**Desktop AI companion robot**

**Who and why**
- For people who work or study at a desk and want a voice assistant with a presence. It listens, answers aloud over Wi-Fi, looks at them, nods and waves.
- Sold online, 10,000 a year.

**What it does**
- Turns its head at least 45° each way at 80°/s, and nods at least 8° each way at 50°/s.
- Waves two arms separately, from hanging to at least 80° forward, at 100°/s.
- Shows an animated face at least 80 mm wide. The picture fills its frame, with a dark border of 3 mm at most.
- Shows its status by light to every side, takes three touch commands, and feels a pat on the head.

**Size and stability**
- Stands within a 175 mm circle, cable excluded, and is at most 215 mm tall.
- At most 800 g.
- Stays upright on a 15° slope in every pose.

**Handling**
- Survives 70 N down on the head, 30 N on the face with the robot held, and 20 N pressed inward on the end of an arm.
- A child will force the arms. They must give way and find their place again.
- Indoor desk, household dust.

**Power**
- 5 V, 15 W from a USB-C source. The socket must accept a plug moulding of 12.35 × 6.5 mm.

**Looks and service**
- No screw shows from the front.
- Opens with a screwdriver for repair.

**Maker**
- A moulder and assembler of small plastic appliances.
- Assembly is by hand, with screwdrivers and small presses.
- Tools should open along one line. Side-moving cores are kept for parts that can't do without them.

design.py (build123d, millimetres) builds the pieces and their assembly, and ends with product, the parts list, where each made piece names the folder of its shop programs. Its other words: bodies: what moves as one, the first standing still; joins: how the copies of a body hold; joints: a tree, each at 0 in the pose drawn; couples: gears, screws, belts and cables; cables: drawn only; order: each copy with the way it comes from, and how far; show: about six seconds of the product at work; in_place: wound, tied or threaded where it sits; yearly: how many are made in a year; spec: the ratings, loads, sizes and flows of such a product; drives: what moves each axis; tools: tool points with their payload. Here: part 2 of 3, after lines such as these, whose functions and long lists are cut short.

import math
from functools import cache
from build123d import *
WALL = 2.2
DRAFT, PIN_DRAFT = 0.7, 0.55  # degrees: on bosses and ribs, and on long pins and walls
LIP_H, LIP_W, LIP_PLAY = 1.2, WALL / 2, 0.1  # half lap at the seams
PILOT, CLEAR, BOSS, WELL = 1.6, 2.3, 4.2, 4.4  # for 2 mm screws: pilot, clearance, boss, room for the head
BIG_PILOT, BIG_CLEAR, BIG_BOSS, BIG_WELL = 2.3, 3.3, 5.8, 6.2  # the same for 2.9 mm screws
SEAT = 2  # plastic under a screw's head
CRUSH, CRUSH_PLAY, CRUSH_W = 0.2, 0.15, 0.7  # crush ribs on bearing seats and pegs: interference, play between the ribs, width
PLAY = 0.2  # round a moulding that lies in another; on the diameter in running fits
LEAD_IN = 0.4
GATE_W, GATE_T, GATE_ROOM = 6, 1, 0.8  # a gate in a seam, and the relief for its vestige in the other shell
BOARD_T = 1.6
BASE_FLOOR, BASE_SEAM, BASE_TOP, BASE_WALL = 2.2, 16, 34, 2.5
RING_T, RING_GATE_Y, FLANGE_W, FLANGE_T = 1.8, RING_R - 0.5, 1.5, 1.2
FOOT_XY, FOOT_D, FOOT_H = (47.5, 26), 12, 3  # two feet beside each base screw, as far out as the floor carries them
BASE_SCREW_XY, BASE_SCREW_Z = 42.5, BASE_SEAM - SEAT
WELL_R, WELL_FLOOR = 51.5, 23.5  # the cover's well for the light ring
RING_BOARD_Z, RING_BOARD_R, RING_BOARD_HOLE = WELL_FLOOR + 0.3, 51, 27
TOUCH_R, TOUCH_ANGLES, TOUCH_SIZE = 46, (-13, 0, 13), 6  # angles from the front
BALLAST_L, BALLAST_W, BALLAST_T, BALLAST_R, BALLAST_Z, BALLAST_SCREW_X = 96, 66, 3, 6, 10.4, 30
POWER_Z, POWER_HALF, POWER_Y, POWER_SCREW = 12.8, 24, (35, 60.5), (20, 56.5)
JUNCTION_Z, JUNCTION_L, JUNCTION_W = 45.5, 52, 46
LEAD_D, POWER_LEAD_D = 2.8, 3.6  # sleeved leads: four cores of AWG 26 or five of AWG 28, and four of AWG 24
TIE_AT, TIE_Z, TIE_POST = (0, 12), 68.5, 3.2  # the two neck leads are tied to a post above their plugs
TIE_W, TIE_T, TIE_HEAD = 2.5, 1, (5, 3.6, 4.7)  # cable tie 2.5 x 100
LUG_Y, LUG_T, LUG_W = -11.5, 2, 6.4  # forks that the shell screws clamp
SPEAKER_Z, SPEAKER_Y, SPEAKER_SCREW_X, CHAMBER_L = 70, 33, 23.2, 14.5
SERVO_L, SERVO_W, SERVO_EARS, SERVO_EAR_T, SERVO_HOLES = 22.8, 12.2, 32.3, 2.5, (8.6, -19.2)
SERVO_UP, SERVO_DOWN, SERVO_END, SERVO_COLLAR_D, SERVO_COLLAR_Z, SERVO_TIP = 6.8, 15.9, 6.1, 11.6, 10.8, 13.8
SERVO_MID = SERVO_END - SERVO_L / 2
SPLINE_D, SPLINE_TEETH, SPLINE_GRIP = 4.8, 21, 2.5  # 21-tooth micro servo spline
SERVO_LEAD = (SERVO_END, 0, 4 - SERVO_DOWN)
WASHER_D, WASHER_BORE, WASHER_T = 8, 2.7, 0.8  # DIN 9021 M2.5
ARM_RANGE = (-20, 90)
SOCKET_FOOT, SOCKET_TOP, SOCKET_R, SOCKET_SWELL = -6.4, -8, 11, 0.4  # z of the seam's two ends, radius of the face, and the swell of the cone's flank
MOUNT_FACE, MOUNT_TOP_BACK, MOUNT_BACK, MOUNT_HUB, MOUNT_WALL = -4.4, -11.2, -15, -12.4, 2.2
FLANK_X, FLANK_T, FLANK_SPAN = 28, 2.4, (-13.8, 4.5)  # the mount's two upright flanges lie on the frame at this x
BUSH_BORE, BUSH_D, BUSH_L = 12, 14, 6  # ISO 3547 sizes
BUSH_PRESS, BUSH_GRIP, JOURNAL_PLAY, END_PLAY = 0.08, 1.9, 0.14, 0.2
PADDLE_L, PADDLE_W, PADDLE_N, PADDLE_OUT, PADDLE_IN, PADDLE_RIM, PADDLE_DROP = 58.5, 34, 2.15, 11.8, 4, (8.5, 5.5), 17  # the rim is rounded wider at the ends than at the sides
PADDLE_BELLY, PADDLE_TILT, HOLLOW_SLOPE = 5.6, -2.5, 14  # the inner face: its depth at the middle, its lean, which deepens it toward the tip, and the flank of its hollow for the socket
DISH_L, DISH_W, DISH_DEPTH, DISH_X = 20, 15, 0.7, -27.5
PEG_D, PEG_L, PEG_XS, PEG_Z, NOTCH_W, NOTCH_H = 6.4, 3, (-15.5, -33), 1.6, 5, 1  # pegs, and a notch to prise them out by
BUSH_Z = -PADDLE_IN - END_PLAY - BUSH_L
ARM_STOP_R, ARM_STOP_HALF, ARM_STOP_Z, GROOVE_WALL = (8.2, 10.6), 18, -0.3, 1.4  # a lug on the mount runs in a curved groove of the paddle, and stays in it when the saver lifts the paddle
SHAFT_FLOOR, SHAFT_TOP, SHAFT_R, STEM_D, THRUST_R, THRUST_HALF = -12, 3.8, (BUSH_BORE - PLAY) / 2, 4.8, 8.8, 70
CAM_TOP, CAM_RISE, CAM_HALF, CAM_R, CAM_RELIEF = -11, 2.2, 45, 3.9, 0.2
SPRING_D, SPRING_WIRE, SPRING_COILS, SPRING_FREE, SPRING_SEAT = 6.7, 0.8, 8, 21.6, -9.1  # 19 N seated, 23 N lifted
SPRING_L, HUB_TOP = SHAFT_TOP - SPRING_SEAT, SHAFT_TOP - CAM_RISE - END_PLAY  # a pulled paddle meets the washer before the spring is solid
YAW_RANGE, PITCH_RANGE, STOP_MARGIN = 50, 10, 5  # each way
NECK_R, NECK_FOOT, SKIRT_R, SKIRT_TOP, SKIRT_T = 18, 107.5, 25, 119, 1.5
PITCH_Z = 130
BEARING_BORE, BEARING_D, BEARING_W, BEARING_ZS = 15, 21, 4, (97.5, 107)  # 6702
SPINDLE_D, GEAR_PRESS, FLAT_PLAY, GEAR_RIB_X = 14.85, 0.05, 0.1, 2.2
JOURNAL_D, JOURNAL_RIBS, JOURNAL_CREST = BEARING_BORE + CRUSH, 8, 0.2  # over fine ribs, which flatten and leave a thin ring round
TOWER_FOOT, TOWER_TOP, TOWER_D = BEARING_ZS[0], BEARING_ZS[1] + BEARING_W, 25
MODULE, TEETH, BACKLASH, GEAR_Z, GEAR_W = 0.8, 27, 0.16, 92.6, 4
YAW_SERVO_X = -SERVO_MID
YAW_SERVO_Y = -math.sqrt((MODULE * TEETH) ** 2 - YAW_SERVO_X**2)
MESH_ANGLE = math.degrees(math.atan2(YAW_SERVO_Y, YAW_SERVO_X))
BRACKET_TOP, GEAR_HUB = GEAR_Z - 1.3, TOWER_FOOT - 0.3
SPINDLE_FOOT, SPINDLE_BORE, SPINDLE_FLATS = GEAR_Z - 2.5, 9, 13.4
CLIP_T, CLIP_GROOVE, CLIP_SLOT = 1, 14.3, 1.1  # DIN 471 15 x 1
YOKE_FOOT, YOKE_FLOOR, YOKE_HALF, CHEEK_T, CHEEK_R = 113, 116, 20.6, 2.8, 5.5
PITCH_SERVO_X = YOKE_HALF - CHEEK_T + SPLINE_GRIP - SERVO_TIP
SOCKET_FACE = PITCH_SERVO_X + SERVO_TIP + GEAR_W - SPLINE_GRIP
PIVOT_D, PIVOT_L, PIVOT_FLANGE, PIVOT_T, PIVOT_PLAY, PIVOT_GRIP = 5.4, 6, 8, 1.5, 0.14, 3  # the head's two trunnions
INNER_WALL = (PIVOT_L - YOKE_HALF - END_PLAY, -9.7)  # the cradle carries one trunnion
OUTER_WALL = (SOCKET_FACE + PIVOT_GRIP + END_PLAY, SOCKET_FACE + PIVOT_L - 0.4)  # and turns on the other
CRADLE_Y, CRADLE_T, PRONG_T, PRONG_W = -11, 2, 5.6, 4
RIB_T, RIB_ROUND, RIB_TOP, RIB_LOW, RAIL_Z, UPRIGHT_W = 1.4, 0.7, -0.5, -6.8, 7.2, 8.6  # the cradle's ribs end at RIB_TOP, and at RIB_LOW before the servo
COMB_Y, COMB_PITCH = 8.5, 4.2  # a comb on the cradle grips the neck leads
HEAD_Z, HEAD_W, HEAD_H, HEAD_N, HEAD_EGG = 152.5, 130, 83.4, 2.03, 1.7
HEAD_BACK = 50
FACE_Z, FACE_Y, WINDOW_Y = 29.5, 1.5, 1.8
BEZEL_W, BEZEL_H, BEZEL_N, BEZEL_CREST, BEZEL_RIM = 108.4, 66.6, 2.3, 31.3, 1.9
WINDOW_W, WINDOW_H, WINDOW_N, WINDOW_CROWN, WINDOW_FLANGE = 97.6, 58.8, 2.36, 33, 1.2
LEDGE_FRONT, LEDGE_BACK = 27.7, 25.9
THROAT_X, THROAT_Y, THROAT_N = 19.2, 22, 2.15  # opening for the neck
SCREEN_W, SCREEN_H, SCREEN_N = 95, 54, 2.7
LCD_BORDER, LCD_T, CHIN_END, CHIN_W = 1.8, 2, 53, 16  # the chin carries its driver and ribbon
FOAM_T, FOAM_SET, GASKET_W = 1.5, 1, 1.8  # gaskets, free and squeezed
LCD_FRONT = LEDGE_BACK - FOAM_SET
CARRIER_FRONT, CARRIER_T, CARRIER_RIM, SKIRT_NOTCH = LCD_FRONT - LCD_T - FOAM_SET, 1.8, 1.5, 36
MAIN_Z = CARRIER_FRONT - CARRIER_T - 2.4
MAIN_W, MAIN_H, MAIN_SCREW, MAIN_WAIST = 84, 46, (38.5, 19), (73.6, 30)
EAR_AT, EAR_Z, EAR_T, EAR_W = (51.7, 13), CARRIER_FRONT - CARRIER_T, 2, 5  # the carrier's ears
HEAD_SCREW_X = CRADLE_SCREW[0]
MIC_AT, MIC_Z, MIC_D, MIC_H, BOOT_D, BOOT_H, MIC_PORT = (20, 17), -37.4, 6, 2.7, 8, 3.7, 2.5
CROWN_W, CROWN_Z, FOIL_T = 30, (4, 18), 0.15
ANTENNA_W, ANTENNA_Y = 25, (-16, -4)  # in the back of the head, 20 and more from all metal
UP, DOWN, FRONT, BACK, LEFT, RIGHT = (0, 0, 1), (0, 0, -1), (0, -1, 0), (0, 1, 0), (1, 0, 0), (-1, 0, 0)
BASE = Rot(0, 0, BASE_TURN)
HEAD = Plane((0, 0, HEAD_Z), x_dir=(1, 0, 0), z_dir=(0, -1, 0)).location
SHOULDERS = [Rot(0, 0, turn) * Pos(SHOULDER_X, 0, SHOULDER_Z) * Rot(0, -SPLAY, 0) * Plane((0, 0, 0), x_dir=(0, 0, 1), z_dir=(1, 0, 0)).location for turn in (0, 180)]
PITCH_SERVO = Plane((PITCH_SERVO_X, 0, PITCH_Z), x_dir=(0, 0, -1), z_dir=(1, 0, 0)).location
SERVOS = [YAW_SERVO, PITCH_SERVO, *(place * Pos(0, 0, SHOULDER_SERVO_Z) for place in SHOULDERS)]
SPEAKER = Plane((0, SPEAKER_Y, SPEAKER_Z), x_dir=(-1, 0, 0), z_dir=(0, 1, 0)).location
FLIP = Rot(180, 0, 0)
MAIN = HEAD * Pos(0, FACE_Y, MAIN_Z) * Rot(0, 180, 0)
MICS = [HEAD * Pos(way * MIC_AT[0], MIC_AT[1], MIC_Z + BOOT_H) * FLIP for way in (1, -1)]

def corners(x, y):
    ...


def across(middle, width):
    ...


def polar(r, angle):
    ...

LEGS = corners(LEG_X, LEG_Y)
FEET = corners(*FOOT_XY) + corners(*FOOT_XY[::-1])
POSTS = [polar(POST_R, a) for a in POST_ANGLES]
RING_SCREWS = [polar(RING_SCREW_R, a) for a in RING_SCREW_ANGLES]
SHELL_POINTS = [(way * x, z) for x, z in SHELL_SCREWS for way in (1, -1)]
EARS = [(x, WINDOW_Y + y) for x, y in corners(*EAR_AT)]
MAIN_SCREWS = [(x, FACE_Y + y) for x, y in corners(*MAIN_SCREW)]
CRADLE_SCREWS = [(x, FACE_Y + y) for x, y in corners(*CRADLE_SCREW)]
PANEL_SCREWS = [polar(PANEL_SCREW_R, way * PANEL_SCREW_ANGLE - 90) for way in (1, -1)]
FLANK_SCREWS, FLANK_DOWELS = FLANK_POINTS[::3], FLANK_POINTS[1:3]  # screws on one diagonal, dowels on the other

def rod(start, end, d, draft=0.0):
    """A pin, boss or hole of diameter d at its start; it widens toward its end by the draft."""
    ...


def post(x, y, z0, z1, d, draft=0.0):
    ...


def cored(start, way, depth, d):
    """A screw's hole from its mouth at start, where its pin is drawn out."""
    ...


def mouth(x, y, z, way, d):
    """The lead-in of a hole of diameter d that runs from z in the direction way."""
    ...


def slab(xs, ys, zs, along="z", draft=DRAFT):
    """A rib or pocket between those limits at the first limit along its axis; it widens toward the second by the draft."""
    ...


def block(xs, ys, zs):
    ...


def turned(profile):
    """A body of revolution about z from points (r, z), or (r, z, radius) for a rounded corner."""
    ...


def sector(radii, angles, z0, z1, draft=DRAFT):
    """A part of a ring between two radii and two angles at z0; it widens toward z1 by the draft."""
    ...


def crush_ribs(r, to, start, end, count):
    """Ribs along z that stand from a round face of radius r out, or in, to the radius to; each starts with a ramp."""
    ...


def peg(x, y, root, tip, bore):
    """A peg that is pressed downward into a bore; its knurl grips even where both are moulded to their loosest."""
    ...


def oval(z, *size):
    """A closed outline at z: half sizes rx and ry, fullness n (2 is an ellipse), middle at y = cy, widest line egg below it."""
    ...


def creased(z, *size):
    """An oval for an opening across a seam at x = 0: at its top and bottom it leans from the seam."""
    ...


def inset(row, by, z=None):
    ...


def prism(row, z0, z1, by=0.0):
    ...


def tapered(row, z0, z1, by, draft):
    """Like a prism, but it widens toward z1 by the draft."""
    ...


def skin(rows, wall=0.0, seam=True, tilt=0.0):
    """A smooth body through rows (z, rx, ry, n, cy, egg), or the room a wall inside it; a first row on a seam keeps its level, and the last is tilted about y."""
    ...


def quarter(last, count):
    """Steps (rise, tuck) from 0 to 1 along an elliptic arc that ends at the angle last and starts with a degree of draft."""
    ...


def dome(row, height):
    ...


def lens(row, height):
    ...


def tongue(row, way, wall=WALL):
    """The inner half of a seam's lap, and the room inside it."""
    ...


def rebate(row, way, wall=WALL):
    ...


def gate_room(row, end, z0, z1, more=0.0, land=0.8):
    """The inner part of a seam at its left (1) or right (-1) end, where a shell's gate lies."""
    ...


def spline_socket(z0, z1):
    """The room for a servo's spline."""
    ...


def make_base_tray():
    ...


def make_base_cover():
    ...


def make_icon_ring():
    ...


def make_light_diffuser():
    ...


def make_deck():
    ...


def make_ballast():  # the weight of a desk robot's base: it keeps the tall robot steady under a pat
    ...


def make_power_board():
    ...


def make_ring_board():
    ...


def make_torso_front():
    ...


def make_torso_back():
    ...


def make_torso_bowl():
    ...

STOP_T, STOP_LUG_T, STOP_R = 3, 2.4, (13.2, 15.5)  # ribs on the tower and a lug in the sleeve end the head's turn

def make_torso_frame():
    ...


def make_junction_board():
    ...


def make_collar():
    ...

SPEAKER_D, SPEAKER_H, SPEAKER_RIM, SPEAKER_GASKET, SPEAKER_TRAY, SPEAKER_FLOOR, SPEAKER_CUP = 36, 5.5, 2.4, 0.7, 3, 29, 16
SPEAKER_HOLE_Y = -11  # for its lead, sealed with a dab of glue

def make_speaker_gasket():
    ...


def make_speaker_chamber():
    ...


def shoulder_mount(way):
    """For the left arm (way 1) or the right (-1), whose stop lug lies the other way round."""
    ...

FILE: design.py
def make_shoulder_mount():
    return shoulder_mount(1)


def make_right_shoulder_mount():
    return shoulder_mount(-1)


def cam_flanks(inner, top):
    """What lies between the four helical flanks of the saver's two V grooves and the level top, from the radius inner outward."""
    flanks = []
    for left in (False, True):
        rails = [Edge.make_helix(CAM_RISE * 360 / CAM_HALF, CAM_RISE + 0.5, r, (0, 0, CAM_TOP - CAM_RISE), lefthand=left) for r in (inner, BUSH_D / 2)]
        flank = Solid.extrude(Face.make_surface_from_curves(*rails), (0, 0, 2 * CAM_RISE)) & block((-9, 9), (-9, 9), (CAM_TOP - 2 * CAM_RISE, top))
        flanks += [flank, Rot(0, 0, 180) * flank]
    return flanks


def make_shoulder_shaft():
    low, r, stem = SHAFT_FLOOR - SPLINE_GRIP, SHAFT_R, STEM_D / 2
    with BuildPart() as shaft:
        add(turned([(1.28, low), (r, low), (r - 0.04, CAM_TOP), (stem, CAM_TOP), (stem - 0.15, SHAFT_TOP - LEAD_IN), (stem - LEAD_IN, SHAFT_TOP), (1.1, SHAFT_TOP)]))
        add(cam_flanks(CAM_R - PLAY, CAM_TOP + 0.1), mode=Mode.SUBTRACT)
        add(sector((r - 0.5, THRUST_R), (180 - THRUST_HALF, 180 + THRUST_HALF), CAM_TOP - CAM_RISE - 0.05, low))
        add(sector((BUSH_D / 2, THRUST_R - 0.1), (181 - THRUST_HALF, 179 + THRUST_HALF), MOUNT_HUB - END_PLAY, low + 0.5))  # hands a pull on the arm to the mount
        add(spline_socket(low - 1, SHAFT_FLOOR), mode=Mode.SUBTRACT)
    return shaft.part


def make_clutch_spring():
    with BuildPart() as spring:
        with BuildSketch():
            Circle(SPRING_D / 2)
            Circle(SPRING_D / 2 - SPRING_WIRE, mode=Mode.SUBTRACT)
        extrude(amount=SPRING_L)
    return spring.part


PADDLE_SEAM = (0, PADDLE_L / 2, PADDLE_W / 2, PADDLE_N, 0, 0)
INNER_ROWS = [(-PADDLE_BELLY * rise, PADDLE_L / 2 - PADDLE_RIM[0] * tuck, PADDLE_W / 2 - PADDLE_RIM[1] * tuck, *PADDLE_SEAM[3:]) for rise, tuck in quarter(86, 7)]
OUTER_ROWS = dome(PADDLE_SEAM, PADDLE_OUT)
HANG = Pos(-PADDLE_DROP, 0, 0)


def pry_notch():
    tip = -PADDLE_DROP - PADDLE_L / 2
    return slab((tip - 1, tip + LIP_W - 0.2), across(0, NOTCH_W), (-NOTCH_H, 0.01))


def stop_groove(more, z):
    """The way of the mount's lug, a stop's margin past each end of the range, from its floor down to z; its cover ends flush with the lip."""
    half = (ARM_RANGE[1] - ARM_RANGE[0]) / 2 + STOP_MARGIN + ARM_STOP_HALF + math.degrees(more / ARM_STOP_R[0])
    return sector((ARM_STOP_R[0] - 0.3 - more, ARM_STOP_R[1] + 0.3 + more), across(180, 2 * half), min(ARM_STOP_Z + 0.3 + more, LIP_H), z)


def inner_form(wall=0.0):
    """The paddle's inner half with its hollow for the socket, or the room a wall inside it."""
    r, z, (out, down) = SOCKET_R + 0.3, wall - PADDLE_IN, polar(PADDLE_W, HOLLOW_SLOPE)
    return HANG * skin(INNER_ROWS, wall, tilt=PADDLE_TILT) - turned([(0, z), (r, z), (r + out, z - down), (0, z - down)])


def make_inner_paddle():
    (lip, lip_room), room = tongue(PADDLE_SEAM, 1), inner_form(WALL)
    face = HANG * Pos(0, 0, -PADDLE_BELLY) * Rot(0, PADDLE_TILT, 0)
    floor, end, journal = WALL - PADDLE_IN, CAM_TOP + CAM_RELIEF, BUSH_BORE - JOURNAL_PLAY
    with BuildPart() as hub:  # it runs in the shoulder bush, and ends in the saver's two ridges
        add(cam_flanks(CAM_R, end) + [post(0, 0, end, floor, BUSH_D)])
        add(post(0, 0, floor - 0.5, CAM_TOP - CAM_RISE + CAM_RELIEF, journal + 0.04, -PIN_DRAFT), mode=Mode.INTERSECT)
    with BuildPart() as paddle:
        add([inner_form(), HANG * lip])
        add(room, mode=Mode.SUBTRACT)
        add(HANG * lip_room, mode=Mode.SUBTRACT)
        add(face * Pos(DISH_X + PADDLE_DROP, 0, 0) * lens((-0.2, DISH_L / 2 + 1.5, DISH_W / 2 + 1, 2, 0, 0), DISH_DEPTH + 0.2), mode=Mode.SUBTRACT)
        add([hub.part, post(0, 0, HUB_TOP, floor - 0.5, SPRING_D + 3.3, DRAFT), slab((PEG_XS[0], -WASHER_D / 2 - 0.6), (-0.8, 0.8), (PEG_Z, floor - 0.5))])
        add(stop_groove(GROOVE_WALL, floor - 0.5) & HANG * tapered(PADDLE_SEAM, PEG_Z, -PADDLE_IN, WALL + 1, DRAFT))  # it stands off the lip
        for x in PEG_XS:  # sockets
            add(post(x, 0, PEG_Z, -PADDLE_OUT, PEG_D + 2.8, DRAFT) & inner_form(0.8 * WALL) + block((-50, 0), (-6, 6), (-1, PEG_Z + 1)))
            add([post(x, 0, floor, PEG_Z + 1, PEG_D), post(x, 0, floor + 0.1, -PADDLE_OUT, PEG_D - 1, -3) & room, mouth(x, 0, PEG_Z, -1, PEG_D)], mode=Mode.SUBTRACT)
        add([post(0, 0, SPRING_SEAT, HUB_TOP + 1, SPRING_D + 0.25, PIN_DRAFT), post(0, 0, end - 0.1, 0, STEM_D + 0.3), mouth(0, 0, end, 1, STEM_D + 0.3)], mode=Mode.SUBTRACT)
        add([stop_groove(0, -PADDLE_IN - 1), pry_notch()], mode=Mode.SUBTRACT)
    return paddle.part


def make_outer_paddle():
    with BuildPart() as paddle:
        add(HANG * skin(OUTER_ROWS))
        add(HANG * skin(OUTER_ROWS, WALL), mode=Mode.SUBTRACT)
        add(HANG * rebate(PADDLE_SEAM, 1), mode=Mode.SUBTRACT)
        for x in PEG_XS:  # pegs
            add(post(x, 0, PEG_Z + 0.1, PADDLE_OUT, PEG_D + 0.5, DRAFT) & HANG * skin(OUTER_ROWS, WALL / 2))
            add(peg(x, 0, PEG_Z + 0.1, PEG_Z - PEG_L, PEG_D))
            add(cored((x, 0, PEG_Z - PEG_L), UP, PADDLE_OUT + 3, PEG_D - 2) & (HANG * skin(OUTER_ROWS, WALL * 0.85) + block((-50, 20), (-5, 5), (-5, 1))), mode=Mode.SUBTRACT)
    return paddle.part


# ======== Neck ========
def gear_outline():
    """Involute teeth of 20 degrees; the first points along the line between the two gears."""
    pitch, angle = MODULE * TEETH / 2, math.radians(20)
    base, root, tip = pitch * math.cos(angle), pitch - 1.25 * MODULE, pitch + MODULE
    involute = lambda a: math.tan(a) - a
    half = lambda r: math.degrees((math.pi * MODULE - BACKLASH) / (4 * pitch) + involute(angle) - involute(math.acos(min(base / r, 1))))
    radii, edges = (base, (base + pitch) / 2, pitch, (pitch + tip) / 2, tip), []
    for k in range(TEETH):
        mid, step = MESH_ANGLE + 360 * k / TEETH, 360 / TEETH
        at = lambda r, a: Vector(*polar(r, mid + a), GEAR_Z)
        foot = half(base) + 0.5
        edges += [Edge.make_line(at(root, -foot), at(base, -half(base))), Edge.make_spline([at(r, -half(r)) for r in radii]), Edge.make_line(at(tip, -half(tip)), at(tip, half(tip))),
                  Edge.make_spline([at(r, half(r)) for r in radii[::-1]]), Edge.make_line(at(base, half(base)), at(root, foot)), Edge.make_line(at(root, foot), at(root, step - foot))]
    return Face(Wire(edges))


def spindle_flats(play, z0, z1):
    return [block((-9, 9), (way * (SPINDLE_FLATS + play) / 2, way * 9), (z0, z1)) for way in (1, -1)]


def make_neck_gear():
    with BuildPart() as gear:
        extrude(gear_outline(), GEAR_W, dir=(0, 0, 1))
        add(post(0, 0, GEAR_Z + 1, GEAR_HUB, BEARING_BORE + 2.2))  # meets the inner ring when the robot is lifted by its head
        add(post(0, 0, SPINDLE_FOOT, TOWER_TOP, SPINDLE_D - GEAR_PRESS) - spindle_flats(FLAT_PLAY, SPINDLE_FOOT, TOWER_TOP), mode=Mode.SUBTRACT)
        ribs = crush_ribs((SPINDLE_FLATS + FLAT_PLAY) / 2, (SPINDLE_FLATS - CRUSH) / 2, GEAR_HUB, GEAR_Z, 2)  # they grip both ends of each flat
        add([Pos(x, 0, 0) * Rot(0, 0, 90) * rib for x in (GEAR_RIB_X, -GEAR_RIB_X) for rib in ribs])
        add(crush_ribs((SPINDLE_D - GEAR_PRESS) / 2, (SPINDLE_D - CRUSH) / 2, GEAR_HUB, GEAR_Z, 8))  # and these centre the gear where both are moulded to their loosest
    return gear.part


def make_servo_gear():
    top = GEAR_Z + GEAR_W
    with BuildPart() as gear:
        extrude(gear_outline(), GEAR_W, dir=(0, 0, 1))
        add([turned([(4.3, z0), (8, z0), (7.9, z1), (4.4, z1)]) for z0, z1 in ((GEAR_Z, GEAR_Z + 1), (top, top - 1))], mode=Mode.SUBTRACT)
        add([spline_socket(GEAR_Z - 1, GEAR_Z + SPLINE_GRIP), post(0, 0, GEAR_Z, top + 1, CLEAR)], mode=Mode.SUBTRACT)
    return gear.part


def driver_way(z, end):
    """In line with a screw in one of the pitch servo's ears."""
    return rod((PITCH_SERVO_X + 1, 0, z), (end, 0, z), WELL - 0.2)


def yoke_holes():
    """In the cheek at the servo's output: the trunnion's seat, and the way to the lower ear's screw."""
    return [rod((SOCKET_FACE, 0, PITCH_Z), (30, 0, PITCH_Z), PIVOT_D + 0.05, PIN_DRAFT), driver_way(PITCH_Z - SERVO_HOLES[0], 30)]


def journal_ribs(z0, z1):
    """Ribs along the spindle, with flanks of 45 degrees that leave its mould; each starts with a ramp."""
    crest, flank = JOURNAL_CREST / 2, 0.4
    section = lambda r, z: Wire.make_polygon([(r, -crest, z), (r, crest, z), (r - flank, crest + flank, z), (r - flank, -crest - flank, z)])
    rib = Solid.make_loft([section(SPINDLE_D / 2 - 0.05, z0), section(JOURNAL_D / 2, z0 + 0.8), section(JOURNAL_D / 2, z1)], ruled=True)
    return [Rot(0, 0, 360 * k / JOURNAL_RIBS) * rib for k in range(JOURNAL_RIBS)]


def make_neck_yoke():
    r, inner, knee = SPINDLE_D / 2, YOKE_HALF - CHEEK_T, YOKE_FOOT + 8
    half = [(14, YOKE_FOOT), (YOKE_HALF, knee), (YOKE_HALF, PITCH_Z + CHEEK_R), (inner, PITCH_Z + CHEEK_R), (inner, knee + 1.3), (12.6, YOKE_FLOOR)]
    with BuildPart() as yoke:
        with BuildSketch(Plane.XZ):
            Polygon(*half, *[(-x, z) for x, z in half[::-1]], align=None)
        extrude(amount=CHEEK_R, both=True, taper=PIN_DRAFT)
        add(block((-30, 30), (-9, 9), (PITCH_Z, PITCH_Z + 9)) - rod((-30, 0, PITCH_Z), (30, 0, PITCH_Z), 2 * CHEEK_R - 0.1), mode=Mode.SUBTRACT)
        add(turned([(0, SPINDLE_FOOT), (r - LEAD_IN, SPINDLE_FOOT), (r, SPINDLE_FOOT + LEAD_IN), (r, GEAR_Z - CLIP_SLOT), (CLIP_GROOVE / 2, GEAR_Z - CLIP_SLOT), (CLIP_GROOVE / 2, GEAR_Z), (r, GEAR_Z),
                    (r, YOKE_FOOT), (r + 1.1, YOKE_FOOT), (r + 1.1, YOKE_FLOOR - 0.6), (r - 1, YOKE_FLOOR + 0.2), (0, YOKE_FLOOR + 0.2)]))
        add(spindle_flats(0, SPINDLE_FOOT - 1, TOWER_FOOT + 0.2), mode=Mode.SUBTRACT)
        add(journal_ribs(TOWER_FOOT + 0.3, TOWER_FOOT + BEARING_W) + journal_ribs(BEARING_ZS[1], YOKE_FOOT))  # the upper bearing sizes the lower ribs to a light fit
        add(post(0, 0, YOKE_FLOOR + 1, SPINDLE_FOOT - 1, SPINDLE_BORE, PIN_DRAFT), mode=Mode.SUBTRACT)
        add(rod((SOCKET_FACE + PIVOT_GRIP, 0, PITCH_Z), (YOKE_HALF - 0.5, 0, PITCH_Z), PIVOT_D + 3.6, 5))
        add(yoke_holes(), mode=Mode.SUBTRACT)
        add([PITCH_SERVO * spline_socket(SERVO_COLLAR_Z - 1, SERVO_TIP), rod((0, 0, PITCH_Z), (30, 0, PITCH_Z), CLEAR), rod((-30, 0, PITCH_Z), (0, 0, PITCH_Z), PIVOT_D + PIVOT_PLAY)], mode=Mode.SUBTRACT)
    return yoke.part


def make_neck_sleeve():
    on_ball = lambda r, z: (math.sqrt(r * r - (PITCH_Z - z) ** 2), z)
    waist, web, bore, hub = PITCH_Z - math.sqrt(SKIRT_R**2 - NECK_R**2), TOWER_TOP + 0.5, (JOURNAL_D + PLAY) / 2, BEARING_BORE / 2 + 1.2
    outer, inner = on_ball(SKIRT_R, SKIRT_TOP), on_ball(SKIRT_R - SKIRT_T, SKIRT_TOP)
    with BuildPart() as sleeve:
        with BuildSketch(Plane.XZ) as section:
            with BuildLine():
                Polyline(on_ball(SKIRT_R - SKIRT_T, YOKE_FOOT), (bore, YOKE_FOOT), (bore, TOWER_TOP), (hub, TOWER_TOP), (hub, web), (NECK_R - 1.7, web), (NECK_R - 1.6, NECK_FOOT), (NECK_R - 0.1, NECK_FOOT), (NECK_R, waist))
                ThreePointArc((NECK_R, waist), on_ball(SKIRT_R, YOKE_FLOOR), outer)  # the skirt closes the head's opening
                Line(outer, inner)
                ThreePointArc(inner, on_ball(SKIRT_R - SKIRT_T, YOKE_FLOOR), on_ball(SKIRT_R - SKIRT_T, YOKE_FOOT))
            make_face()
            for corner, radius in (((NECK_R, waist), 1.5), (on_ball(SKIRT_R - SKIRT_T, YOKE_FOOT), 1), ((NECK_R - 1.7, web), 0.7), ((hub, web), 0.4)):
                fillet(section.vertices().sort_by_distance(corner)[0], radius)
        revolve(axis=Axis.Z)
        add([block((x, x * 1.4), (y, y * 1.45), (YOKE_FOOT - 0.5, YOKE_FOOT + 2.5)) for x, y in corners(9, CHEEK_R + 0.1)])  # keys beside the yoke
        add(slab((-STOP_LUG_T / 2, STOP_LUG_T / 2), (STOP_R[0], NECK_R - 1), (NECK_FOOT, web + 0.5)))
    return sleeve.part


def make_pitch_bush():  # a trunnion: one is screwed to the cradle and turns in the yoke, the other the other way round
    r, top = PIVOT_D / 2, PIVOT_L + PIVOT_T
    with BuildPart() as bush:
        add(turned([(0, 0), (r - 0.35, 0), (r - 0.06, 0.3), (r, PIVOT_L), (PIVOT_FLANGE / 2, PIVOT_L), (PIVOT_FLANGE / 2, top), (0, top)]))
        add(cored((0, 0, 0), UP, top + 2, CLEAR), mode=Mode.SUBTRACT)
    return bush.part


CRADLE_FEET = [(x, HEAD_Z + y - PITCH_Z) for x, y in CRADLE_SCREWS]
TOP_RAIL_Z = HEAD_Z + FACE_Y - PITCH_Z


def cradle_cell(points, floor=CRADLE_Y, rib=RIB_T):
    """A pocket between ribs that run through the points (x, z), round in its corners and at its floor."""
    with BuildPart() as cell:
        with BuildSketch(Plane.XZ.offset(-RIB_TOP)) as outline:
            Polygon(*points, align=None)
            offset(amount=-rib / 2, kind=Kind.INTERSECTION)
            fillet(outline.vertices(), 1.5 * RIB_ROUND)
        extrude(amount=RIB_TOP - floor, dir=FRONT, taper=PIN_DRAFT)
        if floor == CRADLE_Y:
            fillet(cell.edges().group_by(Axis.Y)[0], RIB_ROUND)
    return cell.part


def make_pitch_cradle():  # a cross-ribbed tray around the pitch axis
    front, root, foot_z = CRADLE_Y - CRADLE_T, CRADLE_Y - 0.5, CRADLE_FEET[0][1]
    ears, (low, high) = PITCH_SERVO_X - 0.07, [-x for x in SERVO_HOLES]
    (near, far), left, right, middle = across(HEAD_SCREW_X, UPRIGHT_W), INNER_WALL[0] + RIB_T / 2 + 0.1, sum(OUTER_WALL) / 2, ears - PRONG_T / 2
    apron, rim = -PIVOT_D / 2 - 2.5, RIB_T / 2 + 0.4
    with BuildPart() as cradle:
        with BuildSketch(Plane.XZ.offset(-CRADLE_Y)):
            for xs, zs in ((across(0, 2 * (far + rim)), (RAIL_Z - rim, TOP_RAIL_Z + rim)), ((left - rim, OUTER_WALL[1] + 0.4), (apron - 0.4, RAIL_Z)), (across(middle, PRONG_T + 0.8), (low - PRONG_W / 2 - 0.2, 0))):
                with Locations((sum(xs) / 2, sum(zs) / 2)):
                    Rectangle(xs[1] - xs[0], zs[1] - zs[0])
            with Locations(*[(x, (TOP_RAIL_Z + foot_z) / 2 + 2) for x, _ in CRADLE_FEET[:2]]):
                RectangleRounded(UPRIGHT_W + 2 * rim, foot_z - TOP_RAIL_Z + 6, 2)
        extrude(amount=CRADLE_T)
        bay = lambda x0, x1, z0, z1: [(x0, z0), (x1, z0), (x1, z1), (x0, z1)]
        ribbed = [(across(0, 2 * far + RIB_T), (RAIL_Z - RIB_T / 2, TOP_RAIL_Z + RIB_T / 2)), ((left - RIB_T / 2, right + RIB_T / 2), (apron + 0.2, RAIL_Z)), (across(middle, RIB_T), (low, 0))]
        ribbed += [(across(x, UPRIGHT_W + RIB_T), (TOP_RAIL_Z, foot_z + 2)) for x, _ in CRADLE_FEET[:2]]
        add([slab(xs, (RIB_TOP, root), zs, "y", PIN_DRAFT) for xs, zs in ribbed])
        add(cradle_cell(bay(left, right, 2 * low, TOP_RAIL_Z), RIB_LOW, RIB_T - 0.3), mode=Mode.SUBTRACT)  # the servo lies here
        for way, wall in ((-1, left), (1, right)):
            cells = [bay(way * near, way * far, *zs) for zs in ((RAIL_Z, TOP_RAIL_Z), (TOP_RAIL_Z, 2 * foot_z))] + [bay(middle, wall, 2 * low, RAIL_Z)]
            for x in (way * near, middle):  # two bays, each with a diagonal
                cells += [[(x, RAIL_Z), (wall, TOP_RAIL_Z), corner] for corner in ((x, TOP_RAIL_Z), (wall, RAIL_Z))]
            add([cradle_cell(points) for points in cells], mode=Mode.SUBTRACT)
            add(rod((way * HEAD_SCREW_X, 0, TOP_RAIL_Z), (way * HEAD_SCREW_X, root, TOP_RAIL_Z), BIG_BOSS - 0.4, PIN_DRAFT))  # for the rear shell
            add(cored((way * HEAD_SCREW_X, 0, TOP_RAIL_Z), FRONT, -CRADLE_Y, BIG_PILOT), mode=Mode.SUBTRACT)
        for x, z in CRADLE_FEET:  # cups that find the carrier's bosses
            add(rod((x, front - 1.5, z), (x, front + 0.5, z), BIG_BOSS + 2.8, DRAFT))
            add([rod((x, front, z), (x, front - 2, z), BIG_BOSS + 0.1, 10), rod((x, front - 1, z), (x, root + 1, z), BIG_CLEAR)], mode=Mode.SUBTRACT)
        for z in (low, high):  # prongs for the servo's ears
            add(slab((ears - PRONG_T, ears), (3, root), across(z, PRONG_W), "y", PIN_DRAFT))
            add(rod((ears - PRONG_T - 1, 0, z), (ears + 1, 0, z), PILOT), mode=Mode.SUBTRACT)
        add(driver_way(high, far + RIB_T), mode=Mode.SUBTRACT)
        wall = INNER_WALL[0] + 0.04
        add([slab((wall, INNER_WALL[1]), (4, root), across(0, PRONG_W), "y", PIN_DRAFT), slab((wall, wall + RIB_T + 0.3), (4, root), (apron, RAIL_Z + 1), "y", PIN_DRAFT)])
        add(rod((INNER_WALL[0] - 1, 0, 0), (INNER_WALL[1] + 1, 0, 0), PILOT), mode=Mode.SUBTRACT)
        add(slab((OUTER_WALL[0] + 0.05, OUTER_WALL[1]), (-apron, root), (apron, RAIL_Z + 1), "y", PIN_DRAFT))
        add(rod((OUTER_WALL[0] - 1, 0, 0), (OUTER_WALL[1] + 1, 0, 0), PIVOT_D + PIVOT_PLAY), mode=Mode.SUBTRACT)
        add(slab(across(0, COMB_PITCH + LEAD_D + 3), (COMB_Y + LEAD_D, RIB_TOP - 0.5), across(TOP_RAIL_Z, RIB_T - 0.3), "y", PIN_DRAFT))
        add([slab(across(x, LEAD_D - 0.3), (COMB_Y - LEAD_D / 2, COMB_Y + 4), across(TOP_RAIL_Z, 3), "y", 1) for x in across(0, COMB_PITCH)], mode=Mode.SUBTRACT)
    return cradle.part


# ======== Head ========
HEAD_SEAM = (0, HEAD_W / 2, HEAD_H / 2, HEAD_N, 0, HEAD_EGG)
BEZEL_ROW = (FACE_Z, BEZEL_W / 2, BEZEL_H / 2, BEZEL_N, FACE_Y, 0)

WINDOW_ROW = (FACE_Z, WINDOW_W / 2, WINDOW_H / 2, WINDOW_N, WINDOW_Y, 0)
LCD_ROW = (0, SCREEN_W / 2 + LCD_BORDER, SCREEN_H / 2 + LCD_BORDER, SCREEN_N, 0, 0)
SCREEN_ROW = (LCD_FRONT, SCREEN_W / 2, SCREEN_H / 2, SCREEN_N, WINDOW_Y, 0)


def between(a, b, share, z):
    return (z, *(u + (v - u) * share for u, v in zip(a[1:], b[1:])))


FRONT_ROWS = [between(HEAD_SEAM, inset(BEZEL_ROW, -0.5), 0.12 * rise + 0.88 * tuck**1.55, FACE_Z * rise) for rise, tuck in quarter(62, 9)]
BACK_ROWS = dome(HEAD_SEAM, -HEAD_BACK)


def throat():
    """The opening in which the neck and its skirt swing; its rim stops the head on the collar and the sleeve, about 5 degrees past its range."""
    pivot = Plane((0, PITCH_Z - HEAD_Z, 0), x_dir=(0, 0, 1), z_dir=(0, -1, 0))
    rings = [pivot.location * creased(depth, THROAT_Y + dy, THROAT_X + dx, THROAT_N) for depth, dx, dy in ((22, -2.8, -0.6), (10, 5.4, 1.4))]
    return Solid.make_loft(rings, ruled=True)


def make_head_front():
    lip, lip_room = tongue(HEAD_SEAM, -1)
    with BuildPart() as room:
        add(skin(FRONT_ROWS, WALL) & block((-70, 70), (-50, 50), (-1, LEDGE_BACK)))
        fillet(room.faces().sort_by(Axis.Z)[-1].edges(), WALL / 2)
    with BuildPart() as front:
        add([skin(FRONT_ROWS), lip])
        add(room.part, mode=Mode.SUBTRACT)
        add(lip_room, mode=Mode.SUBTRACT)
        add([post(x, y, EAR_Z, LEDGE_BACK + 0.5, BOSS, DRAFT) for x, y in EARS])
        add([cored((x, y, EAR_Z), UP, 5, PILOT) for x, y in EARS], mode=Mode.SUBTRACT)
        add(prism(BEZEL_ROW, LEDGE_FRONT, FACE_Z + 1, -PLAY / 2), mode=Mode.SUBTRACT)
        add(prism(SCREEN_ROW, LEDGE_BACK - 1, FACE_Z, -PLAY), mode=Mode.SUBTRACT)
        add([gate_room(HEAD_SEAM, 1, -2 * LIP_H, GATE_ROOM, 0.8), gate_room(BEZEL_ROW, 1, LEDGE_FRONT - 0.7, FACE_Z, 0, 0.2)], mode=Mode.SUBTRACT)
        add(throat(), mode=Mode.SUBTRACT)
    return front.part


def head_wells(more=0.0):
    return [post(x, FACE_Y, more - SEAT, -HEAD_BACK, BIG_WELL + more, PIN_DRAFT) for x in (HEAD_SCREW_X, -HEAD_SCREW_X)]


def make_head_back():
    inside = skin(BACK_ROWS, WALL / 2)
    with BuildPart() as back:
        add(skin(BACK_ROWS))
        add(skin(BACK_ROWS, WALL), mode=Mode.SUBTRACT)
        add(rebate(HEAD_SEAM, -1) - gate_room(HEAD_SEAM, 1, -2 * WALL, WALL), mode=Mode.SUBTRACT)
        add(gate_room(HEAD_SEAM, -1, -LIP_H - GATE_ROOM - PLAY, 0, 0, LIP_W), mode=Mode.SUBTRACT)
        for way in (1, -1):
            add(post(way * HEAD_SCREW_X, FACE_Y, 0, -HEAD_BACK, BIG_WELL + 2.8, PIN_DRAFT) & inside)
            add(post(way * HEAD_SCREW_X, FACE_Y, 1, -SEAT - 1, BIG_CLEAR), mode=Mode.SUBTRACT)
            x, y = way * MIC_AT[0], MIC_AT[1]  # a microphone's socket, its sound duct and port
            socket = post(x, y, MIC_Z + BOOT_H + 0.5, -HEAD_BACK, BOOT_D + 2.4, DRAFT) - [post(x, y, MIC_Z, 0, BOOT_D, DRAFT), post(x, y, MIC_Z + 1, -HEAD_BACK - 1, MIC_D + 0.4, -DRAFT)]
            add(socket & inside)
            add(post(x, y, MIC_Z, -HEAD_BACK, MIC_PORT), mode=Mode.SUBTRACT)
        add(head_wells(), mode=Mode.SUBTRACT)
        add(throat(), mode=Mode.SUBTRACT)
    return back.part


def make_bezel():
    crest, under = between(BEZEL_ROW, WINDOW_ROW, 0.47, BEZEL_CREST), LEDGE_FRONT + WINDOW_FLANGE
    with BuildPart() as bezel:
        add(Solid.make_loft([oval(*row) for row in (inset(BEZEL_ROW, PLAY / 2, LEDGE_FRONT), inset(BEZEL_ROW, PLAY / 2, FACE_Z + 0.4), inset(crest, -0.25))], ruled=True))
        add(Solid.make_loft([oval(*row) for row in (inset(WINDOW_ROW, 0, LEDGE_BACK), inset(WINDOW_ROW, 0, FACE_Z + 0.3), inset(crest, 0.1, BEZEL_CREST + 0.1))], ruled=True), mode=Mode.SUBTRACT)
        add(prism(BEZEL_ROW, LEDGE_BACK, under, BEZEL_RIM), mode=Mode.SUBTRACT)  # laps the window's flange
        add(block(across(0, GATE_W + 3), (FACE_Y - BEZEL_H / 2 + BEZEL_RIM - 0.6, 0), (LEDGE_BACK, under)), mode=Mode.SUBTRACT)  # for the window's gate
    return bezel.part


def make_window():
    with BuildPart() as window:
        add(lens(inset(WINDOW_ROW, -0.5, FACE_Z - 0.1), WINDOW_CROWN - FACE_Z + 0.1))
        add(block((-60, 60), (-40, 40), (LEDGE_FRONT, FACE_Z - 0.1)))
        add(prism(WINDOW_ROW, LEDGE_BACK, WINDOW_CROWN + 1, PLAY), mode=Mode.INTERSECT)
        add(prism(BEZEL_ROW, LEDGE_FRONT, LEDGE_FRONT + WINDOW_FLANGE, BEZEL_RIM + PLAY))
        add(lens(inset(WINDOW_ROW, 0.8, LEDGE_FRONT - 0.1), WINDOW_CROWN - FACE_Z + 0.1), mode=Mode.SUBTRACT)
    return window.part


def carrier_pilots(more=0.0):
    """For the main board's and the cradle's screws; their tips end short of the display."""
    return [cored((x, y, z), UP, CARRIER_FRONT - z, d + more) for points, z, d in ((MAIN_SCREWS, MAIN_Z, PILOT), (CRADLE_SCREWS, CRADLE_T - CRADLE_Y, BIG_PILOT)) for x, y in points]


def make_display_carrier():  # a tray that lies between the head's four bosses, and presses the display against the ledge between two gaskets
    top, pocket, bottom = LCD_FRONT - FOAM_T + 0.8, -LCD_BORDER - 2 * PLAY, WINDOW_Y - LCD_ROW[2]
    with BuildPart() as tray:
        add(tapered(SCREEN_ROW, EAR_Z, top, pocket - CARRIER_RIM, -2 * DRAFT))
        add(tapered(SCREEN_ROW, CARRIER_FRONT, top, pocket, 2 * DRAFT), mode=Mode.SUBTRACT)
        add(block((-CHIN_END, 0), across(WINDOW_Y, CHIN_W + 2 * PLAY), (CARRIER_FRONT, top + 1)), mode=Mode.SUBTRACT)  # the chin clocks the display
        add([block(across(0, SKIRT_NOTCH), (y, -HEAD_H), (z, top + 1)) for y, z in ((0, CARRIER_FRONT), (bottom, 0))], mode=Mode.SUBTRACT)  # clears the neck's skirt in a nod
    with BuildPart() as carrier:
        with BuildSketch(Plane.XY.offset(EAR_Z)):  # each ear reaches out from a boss for the cradle
            for root, end in zip(CRADLE_SCREWS, EARS):
                SlotCenterPoint((Vector(root) + Vector(end)) / 2, end, EAR_W)
        extrude(amount=-EAR_T, taper=DRAFT)
        add([post(x, y, EAR_Z - EAR_T, EAR_Z, CLEAR) for x, y in EARS], mode=Mode.SUBTRACT)
        add([post(x, y, MAIN_Z, EAR_Z + 0.5, BOSS + 0.2, DRAFT) for x, y in MAIN_SCREWS])
        add([post(x, y, CRADLE_T - CRADLE_Y, EAR_Z + 0.5, BIG_BOSS - 0.2, PIN_DRAFT) for x, y in CRADLE_SCREWS])
        add(tray.part)
        add(carrier_pilots(), mode=Mode.SUBTRACT)
    return carrier.part


GASKET_ROWS = [inset(LCD_ROW, by) for by in (-PLAY, GASKET_W - PLAY)]


def make_display_gasket():
    with BuildPart() as gasket:
        add(prism(GASKET_ROWS[0], 0, FOAM_T))
        add(prism(GASKET_ROWS[1], -1, FOAM_T + 1), mode=Mode.SUBTRACT)
    return gasket.part


def make_main_board():
    with BuildPart() as board:
        with BuildSketch() as outline:
            Rectangle(MAIN_W, MAIN_H)
            with GridLocations(MAIN_WAIST[0] + MAIN_W, 0, 2, 1):  # the cradle's bosses and the display's ribbon pass here
                Rectangle(MAIN_W, MAIN_WAIST[1], mode=Mode.SUBTRACT)
            fillet(outline.vertices(), 2.5)
            with Locations(*corners(*MAIN_SCREW)):
                Circle(CLEAR / 2, mode=Mode.SUBTRACT)
        extrude(amount=BOARD_T)
    return board.part


def make_microphone_boot():
    with BuildPart() as boot:
        add(turned([(MIC_D / 2 - 0.1, 0), (BOOT_D / 2 + 0.15, 0), (BOOT_D / 2 + 0.1, BOOT_H - 0.3), (BOOT_D / 2 - 0.2, BOOT_H), (2.1, BOOT_H), (2.1, MIC_H), (MIC_D / 2 - 0.1, MIC_H)]))
    return boot.part


# ======== Bought parts ========
def make_servo_case():
    with BuildPart() as case:
        with BuildSketch(Plane.XY.offset(-SERVO_DOWN)):
            with Locations((SERVO_MID, 0)):
                RectangleRounded(SERVO_L, SERVO_W, 0.6)
        extrude(amount=SERVO_UP + SERVO_DOWN)
        with BuildSketch():
            with Locations((SERVO_MID, 0)):
                RectangleRounded(SERVO_EARS, SERVO_W, 1)
            with Locations(*[(x, 0) for x in SERVO_HOLES]):
                Circle(1.05, mode=Mode.SUBTRACT)
        extrude(amount=SERVO_EAR_T)
        add([post(0, 0, SERVO_UP, SERVO_COLLAR_Z, SERVO_COLLAR_D), post(-6.6, 0, SERVO_UP, SERVO_COLLAR_Z, 5.6)])
        add(post(0, 0, SERVO_COLLAR_Z - 2, SERVO_TIP, SPLINE_D + 0.1), mode=Mode.SUBTRACT)
        with Locations(SERVO_LEAD):
            Box(3, 3.9, 1.7, mode=Mode.SUBTRACT)
    return case.part


def make_servo_output():
    with BuildPart() as output:
        add(post(0, 0, SERVO_COLLAR_Z - 2, SERVO_TIP, SPLINE_D))
        with Locations((0, 0, SERVO_COLLAR_Z)):
            with PolarLocations(SPLINE_D / 2, SPLINE_TEETH):
                Box(0.48, 0.3, SERVO_TIP, align=(Align.CENTER, Align.CENTER, Align.MIN), mode=Mode.SUBTRACT)
        add(post(0, 0, SERVO_TIP - 4, SERVO_TIP, 2), mode=Mode.SUBTRACT)
    return output.part


def make_ring(bore, d, height):
    with BuildPart() as ring:
        with BuildSketch():
            Circle(d / 2)
            Circle(bore / 2, mode=Mode.SUBTRACT)
        extrude(amount=height)
    return ring.part


def make_shoulder_bush():
    bore, r = BUSH_BORE / 2, BUSH_D / 2
    with BuildPart() as bush:
        add(turned([(bore, 0), (r - 0.3, 0), (r, 0.5), (r, BUSH_L), (bore + 0.2, BUSH_L), (bore, BUSH_L - 0.2)]))
    return bush.part


def make_screw(d, length, tapping=True):
    head, high = (1.9 * d, 0.83 * d) if tapping else (2 * d, 0.8 * d)
    tip = [(0.1 * d, -length), (d / 2, 0.8 * d - length)] if tapping else [(0.38 * d, -length), (d / 2, 0.12 * d - length)]
    with BuildPart() as screw:
        add(turned([(0, -length), *tip, (d / 2, 0), (head / 2, 0), (head / 2, high / 2), (0.43 * head, 0.8 * high), (0.32 * head, high), (0, high)]))
        with Locations((0, 0, high)):
            for turn in (0, 90):
                Box(0.55 * head, 0.13 * head, high, rotation=(0, 0, turn), mode=Mode.SUBTRACT)
    return screw.part


def make_cable_tie():  # closed round its post at the origin and a lead on each side of it
    span = 2 * LEAD_D
    with BuildPart() as tie:
        with Locations((0, (TIE_POST + TIE_HEAD[1]) / 2 + 0.2)):
            Box(*TIE_HEAD)
            fillet(tie.edges().filter_by(Axis.Y), 1)
            Box(2.6 * TIE_T, TIE_HEAD[1], TIE_W + 0.6, mode=Mode.SUBTRACT)
            Box(TIE_T, TIE_HEAD[1], TIE_W)  # the tail, cut flush
        with BuildSketch():
            SlotCenterToCenter(span, TIE_POST + 2 * TIE_T)
            SlotCenterToCenter(span, TIE_POST, mode=Mode.SUBTRACT)
        extrude(amount=TIE_W / 2, both=True)
    return tie.part


def make_circlip():
    inner, back, lug, gap, wide = CLIP_GROOVE / 2, 2.2, 3.6, 3.3, 3.4
    eye = (gap + wide) / 2
    with BuildPart() as clip:
        with BuildSketch():
            with Locations((0, 0.2 * back)):
                Circle(inner + 0.8 * back)
            with Locations((-eye, -0.6 * inner), (eye, -0.6 * inner)):
                Rectangle(wide, inner + lug, align=(Align.CENTER, Align.MAX))
            Circle(inner + lug, mode=Mode.INTERSECT)
            Circle(inner, mode=Mode.SUBTRACT)
            Rectangle(gap, inner + 2 * lug, align=(Align.CENTER, Align.MAX), mode=Mode.SUBTRACT)
            with Locations((-eye, -8.4), (eye, -8.4)):
                Circle(0.85, mode=Mode.SUBTRACT)
        extrude(amount=CLIP_T)
    return clip.part


def make_speaker_basket():
    a, b, g, r = SPEAKER_D / 2 - SPEAKER_RIM - 0.8, SPEAKER_FLOOR / 2, -SPEAKER_GASKET, SPEAKER_D / 2
    with BuildPart() as basket:
        add(turned([(0, -SPEAKER_TRAY), (b, -SPEAKER_TRAY), (a, g), (r - SPEAKER_RIM, g), (r - SPEAKER_RIM, 0), (r, 0), (r, g - 0.5), (a + 0.5, g - 0.5), (b + 0.4, -SPEAKER_TRAY - 0.5),
                    (SPEAKER_CUP / 2, -SPEAKER_TRAY - 0.5), (SPEAKER_CUP / 2, -SPEAKER_H), (0, -SPEAKER_H)]))
        with PolarLocations((SPEAKER_CUP + SPEAKER_FLOOR) / 4, 6):
            Cylinder(1.5, 2 * SPEAKER_H, mode=Mode.SUBTRACT)
        with Locations((0, SPEAKER_HOLE_Y, -SPEAKER_TRAY - 0.7)):  # terminals
            Box(6, 4, 0.8)
    return basket.part


def make_speaker_cone():
    a, g, c, low = SPEAKER_D / 2 - SPEAKER_RIM - 0.02, -SPEAKER_GASKET, 0.36 * SPEAKER_CUP, 0.6 - SPEAKER_TRAY
    line = [(0, low + 1.4), (c / 2, low + 1.1), (c, low), (a - 3.3, g), (a - 2, g + 0.25), (a - 0.8, g), (a, g)]
    with BuildPart() as cone:
        add(turned(line + [(r, z + 0.25) for r, z in line[::-1]]))
    return cone.part


def make_display():
    with BuildPart() as display:
        add([prism(LCD_ROW, -LCD_T, 0), block((-CHIN_END, 0), across(0, CHIN_W), (-LCD_T, 0))])
    return display.part


def make_microphone():
    with BuildPart() as microphone:
        Cylinder(MIC_D / 2, MIC_H, align=(Align.CENTER, Align.CENTER, Align.MIN))
        fillet(microphone.edges().group_by(Axis.Z)[-1], 0.25)
        add(post(0, 0, MIC_H - 0.5, MIC_H, 0.8), mode=Mode.SUBTRACT)
    return microphone.part


def make_crown_electrode():
    with BuildPart() as electrode:
        add(skin(FRONT_ROWS, WALL + 0.01) & block((-CROWN_W / 2, CROWN_W / 2), (0, HEAD_H), CROWN_Z))
        add(skin(FRONT_ROWS, WALL + 0.01 + FOIL_T), mode=Mode.SUBTRACT)
    return electrode.part


def make_antenna():
    with BuildPart() as antenna:
        add(skin(BACK_ROWS, WALL + 0.01) & block(across(0, ANTENNA_W), ANTENNA_Y, (-HEAD_BACK, -HEAD_BACK / 2)))
        add(skin(BACK_ROWS, WALL + 0.01 + FOIL_T), mode=Mode.SUBTRACT)
    return antenna.part


def make_touch_foam():
    with BuildPart() as foam:
        Box(TOUCH_SIZE, TOUCH_SIZE, BASE_TOP - RING_T - RING_BOARD_Z - BOARD_T + 0.8, align=(Align.CENTER, Align.CENTER, Align.MIN))
    return foam.part


def make_foot():
    with BuildPart() as foot:
        Cone(FOOT_D / 2 - 0.4, FOOT_D / 2, FOOT_H, align=(Align.CENTER, Align.CENTER, Align.MAX))
        fillet(foot.edges().group_by(Axis.Z)[0], 0.6)
    return foot.part


def along(place, z):
    return tuple((place * Pos(0, 0, z)).position)


def outward(place, way=1):
    return tuple((Vector(along(place, way)) - place.position))


def facing(point, way):
    """The place of a screw whose head lies toward way."""
    return Plane(point, z_dir=way).location


SERVO_SCREWS = [place * Pos(x, 0, SERVO_EAR_T) if place is PITCH_SERVO else place * Pos(x, 0, 0) * FLIP for place in SERVOS for x in SERVO_HOLES]
SIDEWAYS = lambda x, way: facing((x, 0, PITCH_Z), (way, 0, 0))
PIVOTS = [SIDEWAYS(INNER_WALL[0], -1), SIDEWAYS(SOCKET_FACE, 1)]
MOUNT_SCREWS = [Rot(0, 0, turn) * facing((FLANK_X + FLANK_T, y, z), LEFT) for turn in (0, 180) for y, z in FLANK_SCREWS]
TIE = Pos(*TIE_AT, TIE_Z)

if __name__ == "__main__":
    screw_6, screw_8, screw_10, screw_12 = (make_screw(2, length) for length in (6, 8, 10, 12))
    big_screw, post_screw = make_screw(2.9, 9.5), make_screw(2.9, 22)
    gear_screw, spline_screw, arm_screw = (make_screw(2, length, tapping=False) for length in (5, 12, 20))
    washer, foot, touch_foam = make_ring(WASHER_BORE, WASHER_D, WASHER_T), make_foot(), make_touch_foam()
    inner_ring, outer_ring = make_ring(BEARING_BORE, BEARING_BORE + 2.4, BEARING_W), make_ring(BEARING_BORE + 2.6, BEARING_D, BEARING_W)
    servo_case, servo_output = make_servo_case(), make_servo_output()
    shaft, spring = make_shoulder_shaft(), make_clutch_spring()
    shoulder_bush, pitch_bush = make_shoulder_bush(), make_pitch_bush()
    inner_paddle, outer_paddle = make_inner_paddle(), make_outer_paddle()
    boot, microphone, display_gasket = make_microphone_boot(), make_microphone(), make_display_gasket()
    assembly = Compound(children=[
        BASE * make_base_tray(),  # Base tray-1
        *[BASE * Pos(x, y, FOOT_H) * foot for x, y in FEET],  # Foot
        BASE * Pos(0, 0, BALLAST_Z) * make_ballast(),  # Ballast-1
        *[BASE * Pos(x, 0, BALLAST_Z + BALLAST_T) * big_screw for x in (BALLAST_SCREW_X, -BALLAST_SCREW_X)],  # Ballast screw
        BASE * Pos(0, 0, POWER_Z) * make_power_board(),  # Power board-1
        *[BASE * Pos(x, y, POWER_Z + BOARD_T) * screw_6 for x, y in corners(*POWER_SCREW)[:2]],  # Board screw
        BASE * make_base_cover(),  # Base cover-1
        *[BASE * Pos(x, y, BASE_SCREW_Z) * FLIP * big_screw for x, y in corners(BASE_SCREW_XY, BASE_SCREW_XY)],  # Base screw
        BASE * Pos(0, 0, RING_BOARD_Z) * make_ring_board(),  # Ring board-1
        *[BASE * Pos(x, y, RING_BOARD_Z + BOARD_T) * screw_6 for x, y in RING_SCREWS],  # Board screw
        *[BASE * Rot(0, 0, a) * Pos(0, -TOUCH_R, RING_BOARD_Z + BOARD_T) * touch_foam for a in TOUCH_ANGLES],  # Touch contact
        BASE * make_light_diffuser(),  # Light diffuser-1
        BASE * make_icon_ring(),  # Icon ring-1
        *[BASE * Pos(x, y, WELL_FLOOR - BASE_WALL) * FLIP * screw_10 for x, y in PANEL_SCREWS],  # Panel screw
        BASE * make_deck(),  # Deck-1
        *[Pos(x, y, WELL_FLOOR - BASE_WALL) * FLIP * post_screw for x, y in POSTS],  # Post screw
        Location() * make_torso_bowl(),  # Torso bowl-1
        Pos(0, 0, JUNCTION_Z) * make_junction_board(),  # Junction board-1
        Location() * make_torso_frame(),  # Torso frame-1
        *[Pos(x, y, JUNCTION_Z - SEAT) * FLIP * screw_8 for x, y in LEGS],  # Frame screw
        TIE * make_cable_tie(),  # Cable tie-1
        Location() * make_torso_front(),  # Torso front-1
        Location() * make_torso_back(),  # Torso back-1
        *[facing((x, LUG_Y + LUG_T / 2 + SEAT, z), (0, 1, 0)) * screw_12 for x, z in SHELL_POINTS],  # Shell screw
        SPEAKER * Pos(0, 0, FOAM_SET - FOAM_T) * make_speaker_gasket(),  # Speaker gasket-1
        SPEAKER * make_speaker_basket(),  # Speaker basket-1
        SPEAKER * make_speaker_cone(),  # Speaker cone-1
        SPEAKER * make_speaker_chamber(),  # Speaker chamber-1
        *[SPEAKER * Pos(x, 0, -CHAMBER_L) * FLIP * screw_8 for x in (SPEAKER_SCREW_X, -SPEAKER_SCREW_X)],  # Speaker screw
        Location() * make_collar(),  # Collar-1
        *[place * servo_case for place in SERVOS],  # Servo case
        *[place * servo_output for place in SERVOS],  # Servo output
        *[place * screw_8 for place in SERVO_SCREWS],  # Servo screw
        SHOULDERS[0] * make_shoulder_mount(),  # Shoulder mount-1
        SHOULDERS[1] * make_right_shoulder_mount(),  # Right shoulder mount-1
        *[place * screw_8 for place in MOUNT_SCREWS],  # Mount screw
        *[place * Pos(0, 0, BUSH_Z) * shoulder_bush for place in SHOULDERS],  # Shoulder bush
        *[place * shaft for place in SHOULDERS],  # Shoulder shaft
        *[place * inner_paddle for place in SHOULDERS],  # Inner paddle
        *[place * Pos(0, 0, SPRING_SEAT) * spring for place in SHOULDERS],  # Clutch spring
        *[place * Pos(0, 0, SHAFT_TOP) * washer for place in SHOULDERS],  # Washer
        *[place * Pos(0, 0, SHAFT_TOP + WASHER_T) * arm_screw for place in SHOULDERS],  # Arm screw
        *[place * outer_paddle for place in SHOULDERS],  # Outer paddle
        *[Pos(0, 0, z) * outer_ring for z in BEARING_ZS],  # Bearing outer ring
        *[Pos(0, 0, z) * inner_ring for z in BEARING_ZS],  # Bearing inner ring
        Pos(YAW_SERVO_X, YAW_SERVO_Y, 0) * make_servo_gear(),  # Servo gear-1
        Pos(YAW_SERVO_X, YAW_SERVO_Y, GEAR_Z + GEAR_W) * gear_screw,  # Gear screw-1
        Location() * make_neck_gear(),  # Neck gear-1
        Pos(0, 0, GEAR_Z - CLIP_T) * Rot(0, 0, 180) * make_circlip(),  # Circlip-1
        Location() * make_neck_sleeve(),  # Neck sleeve-1
        Location() * make_neck_yoke(),  # Neck yoke-1
        *[place * pitch_bush for place in PIVOTS],  # Pitch bush
        PIVOTS[0] * Pos(0, 0, PIVOT_L + PIVOT_T) * screw_12,  # Pivot screw-1
        PIVOTS[1] * Pos(0, 0, PIVOT_L + PIVOT_T) * spline_screw,  # Spline screw-1
        Pos(0, 0, PITCH_Z) * make_pitch_cradle(),  # Pitch cradle-1
        HEAD * make_head_front(),  # Head front-1
        HEAD * make_window(),  # Window-1
        HEAD * make_bezel(),  # Bezel-1
        HEAD * make_crown_electrode(),  # Crown electrode-1
        HEAD * make_display_carrier(),  # Display carrier-1
        *[HEAD * Pos(x, y, EAR_Z - EAR_T) * FLIP * screw_6 for x, y in EARS],  # Carrier screw
        *[HEAD * Pos(0, WINDOW_Y, z) * display_gasket for z in (LEDGE_BACK - FOAM_T, CARRIER_FRONT)],  # Display gasket
        HEAD * Pos(0, WINDOW_Y, LCD_FRONT) * make_display(),  # Display-1
        MAIN * make_main_board(),  # Main board-1
        *[HEAD * Pos(x, y, MAIN_Z - BOARD_T) * FLIP * screw_6 for x, y in MAIN_SCREWS],  # Board screw
        *[HEAD * Pos(x, y, -CRADLE_Y) * FLIP * big_screw for x, y in CRADLE_SCREWS],  # Cradle screw
        HEAD * make_head_back(),  # Head back-1
        HEAD * make_antenna(),  # Antenna-1
        *[place * boot for place in MICS],  # Microphone boot
        *[place * microphone for place in MICS],  # Microphone
        *[HEAD * Pos(x, FACE_Y, -SEAT) * FLIP * big_screw for x in (HEAD_SCREW_X, -HEAD_SCREW_X)],  # Head screw
    ])


# ======== Product ========
CREAM, GUNMETAL, SERVO = "#dcd8cf plastic", "#5f6065 paint", "hobby servo micro 13 g, metal gears, 0.18 N m, 5 V 0.8 A"
MADE = {
    "Base tray": ("ABS", GUNMETAL), "Base cover": ("ABS", CREAM), "Icon ring": ("PC", "#7d7a86 plastic"), "Light diffuser": ("PC", "#dcc6ff plastic"), "Deck": ("ABS", "#cbc8c1 plastic"),
    "Ballast": ("steel DC01", "zinc steel"), "Power board": ("FR4", "green"), "Ring board": ("FR4", "white"), "Junction board": ("FR4", "green"), "Main board": ("FR4", "green"),
    "Torso bowl": ("ABS", GUNMETAL), "Torso frame": ("PC-ABS", "black plastic"), "Torso front": ("ABS", CREAM), "Torso back": ("ABS", CREAM), "Speaker chamber": ("ABS", "black plastic"),
    "Collar": ("ABS", GUNMETAL), "Shoulder mount": ("ABS", GUNMETAL), "Right shoulder mount": ("ABS", GUNMETAL), "Shoulder shaft": ("acetal (POM)", "black plastic"),
    "Clutch spring": ("stainless steel 304", "stainless steel"), "Inner paddle": ("ABS", GUNMETAL), "Outer paddle": ("ABS", CREAM),
    "Servo gear": ("PA6", "white plastic"), "Neck gear": ("acetal (POM)", "white plastic"), "Neck sleeve": ("ABS", "#8b8d94 paint"), "Neck yoke": ("PA6-GF30", "black plastic"),
    "Pitch cradle": ("PC-ABS", "black plastic"), "Pitch bush": ("acetal (POM)", "white plastic"), "Head front": ("ABS", CREAM), "Head back": ("ABS", CREAM), "Bezel": ("ABS", "#6c6d73 paint"), "Window": ("PC", "#39393c plastic"),
    "Display carrier": ("ABS", "black plastic"), "Display gasket": ("foam", "black foam"), "Speaker gasket": ("foam", "black foam"), "Microphone boot": ("silicone", "black rubber"),
}
STANDARD = {
    "Foot": "FOOT 12x3", "Ballast screw": "TAPPING 2.9x9.5", "Base screw": "TAPPING 2.9x9.5", "Head screw": "TAPPING 2.9x9.5", "Cradle screw": "TAPPING 2.9x9.5", "Post screw": "TAPPING 2.9x22",
    "Board screw": "TAPPING 2x6", "Carrier screw": "TAPPING 2x6", "Panel screw": "TAPPING 2x10", "Shell screw": "TAPPING 2x12", "Pivot screw": "TAPPING 2x12", **{f"{name} screw": "TAPPING 2x8" for name in ("Frame", "Speaker", "Servo", "Mount")},
    "Gear screw": "ISO7045 M2x5", "Spline screw": "ISO7045 M2x12", "Arm screw": "ISO7045 M2x20",  # these three are bought with a locking patch on the thread
}
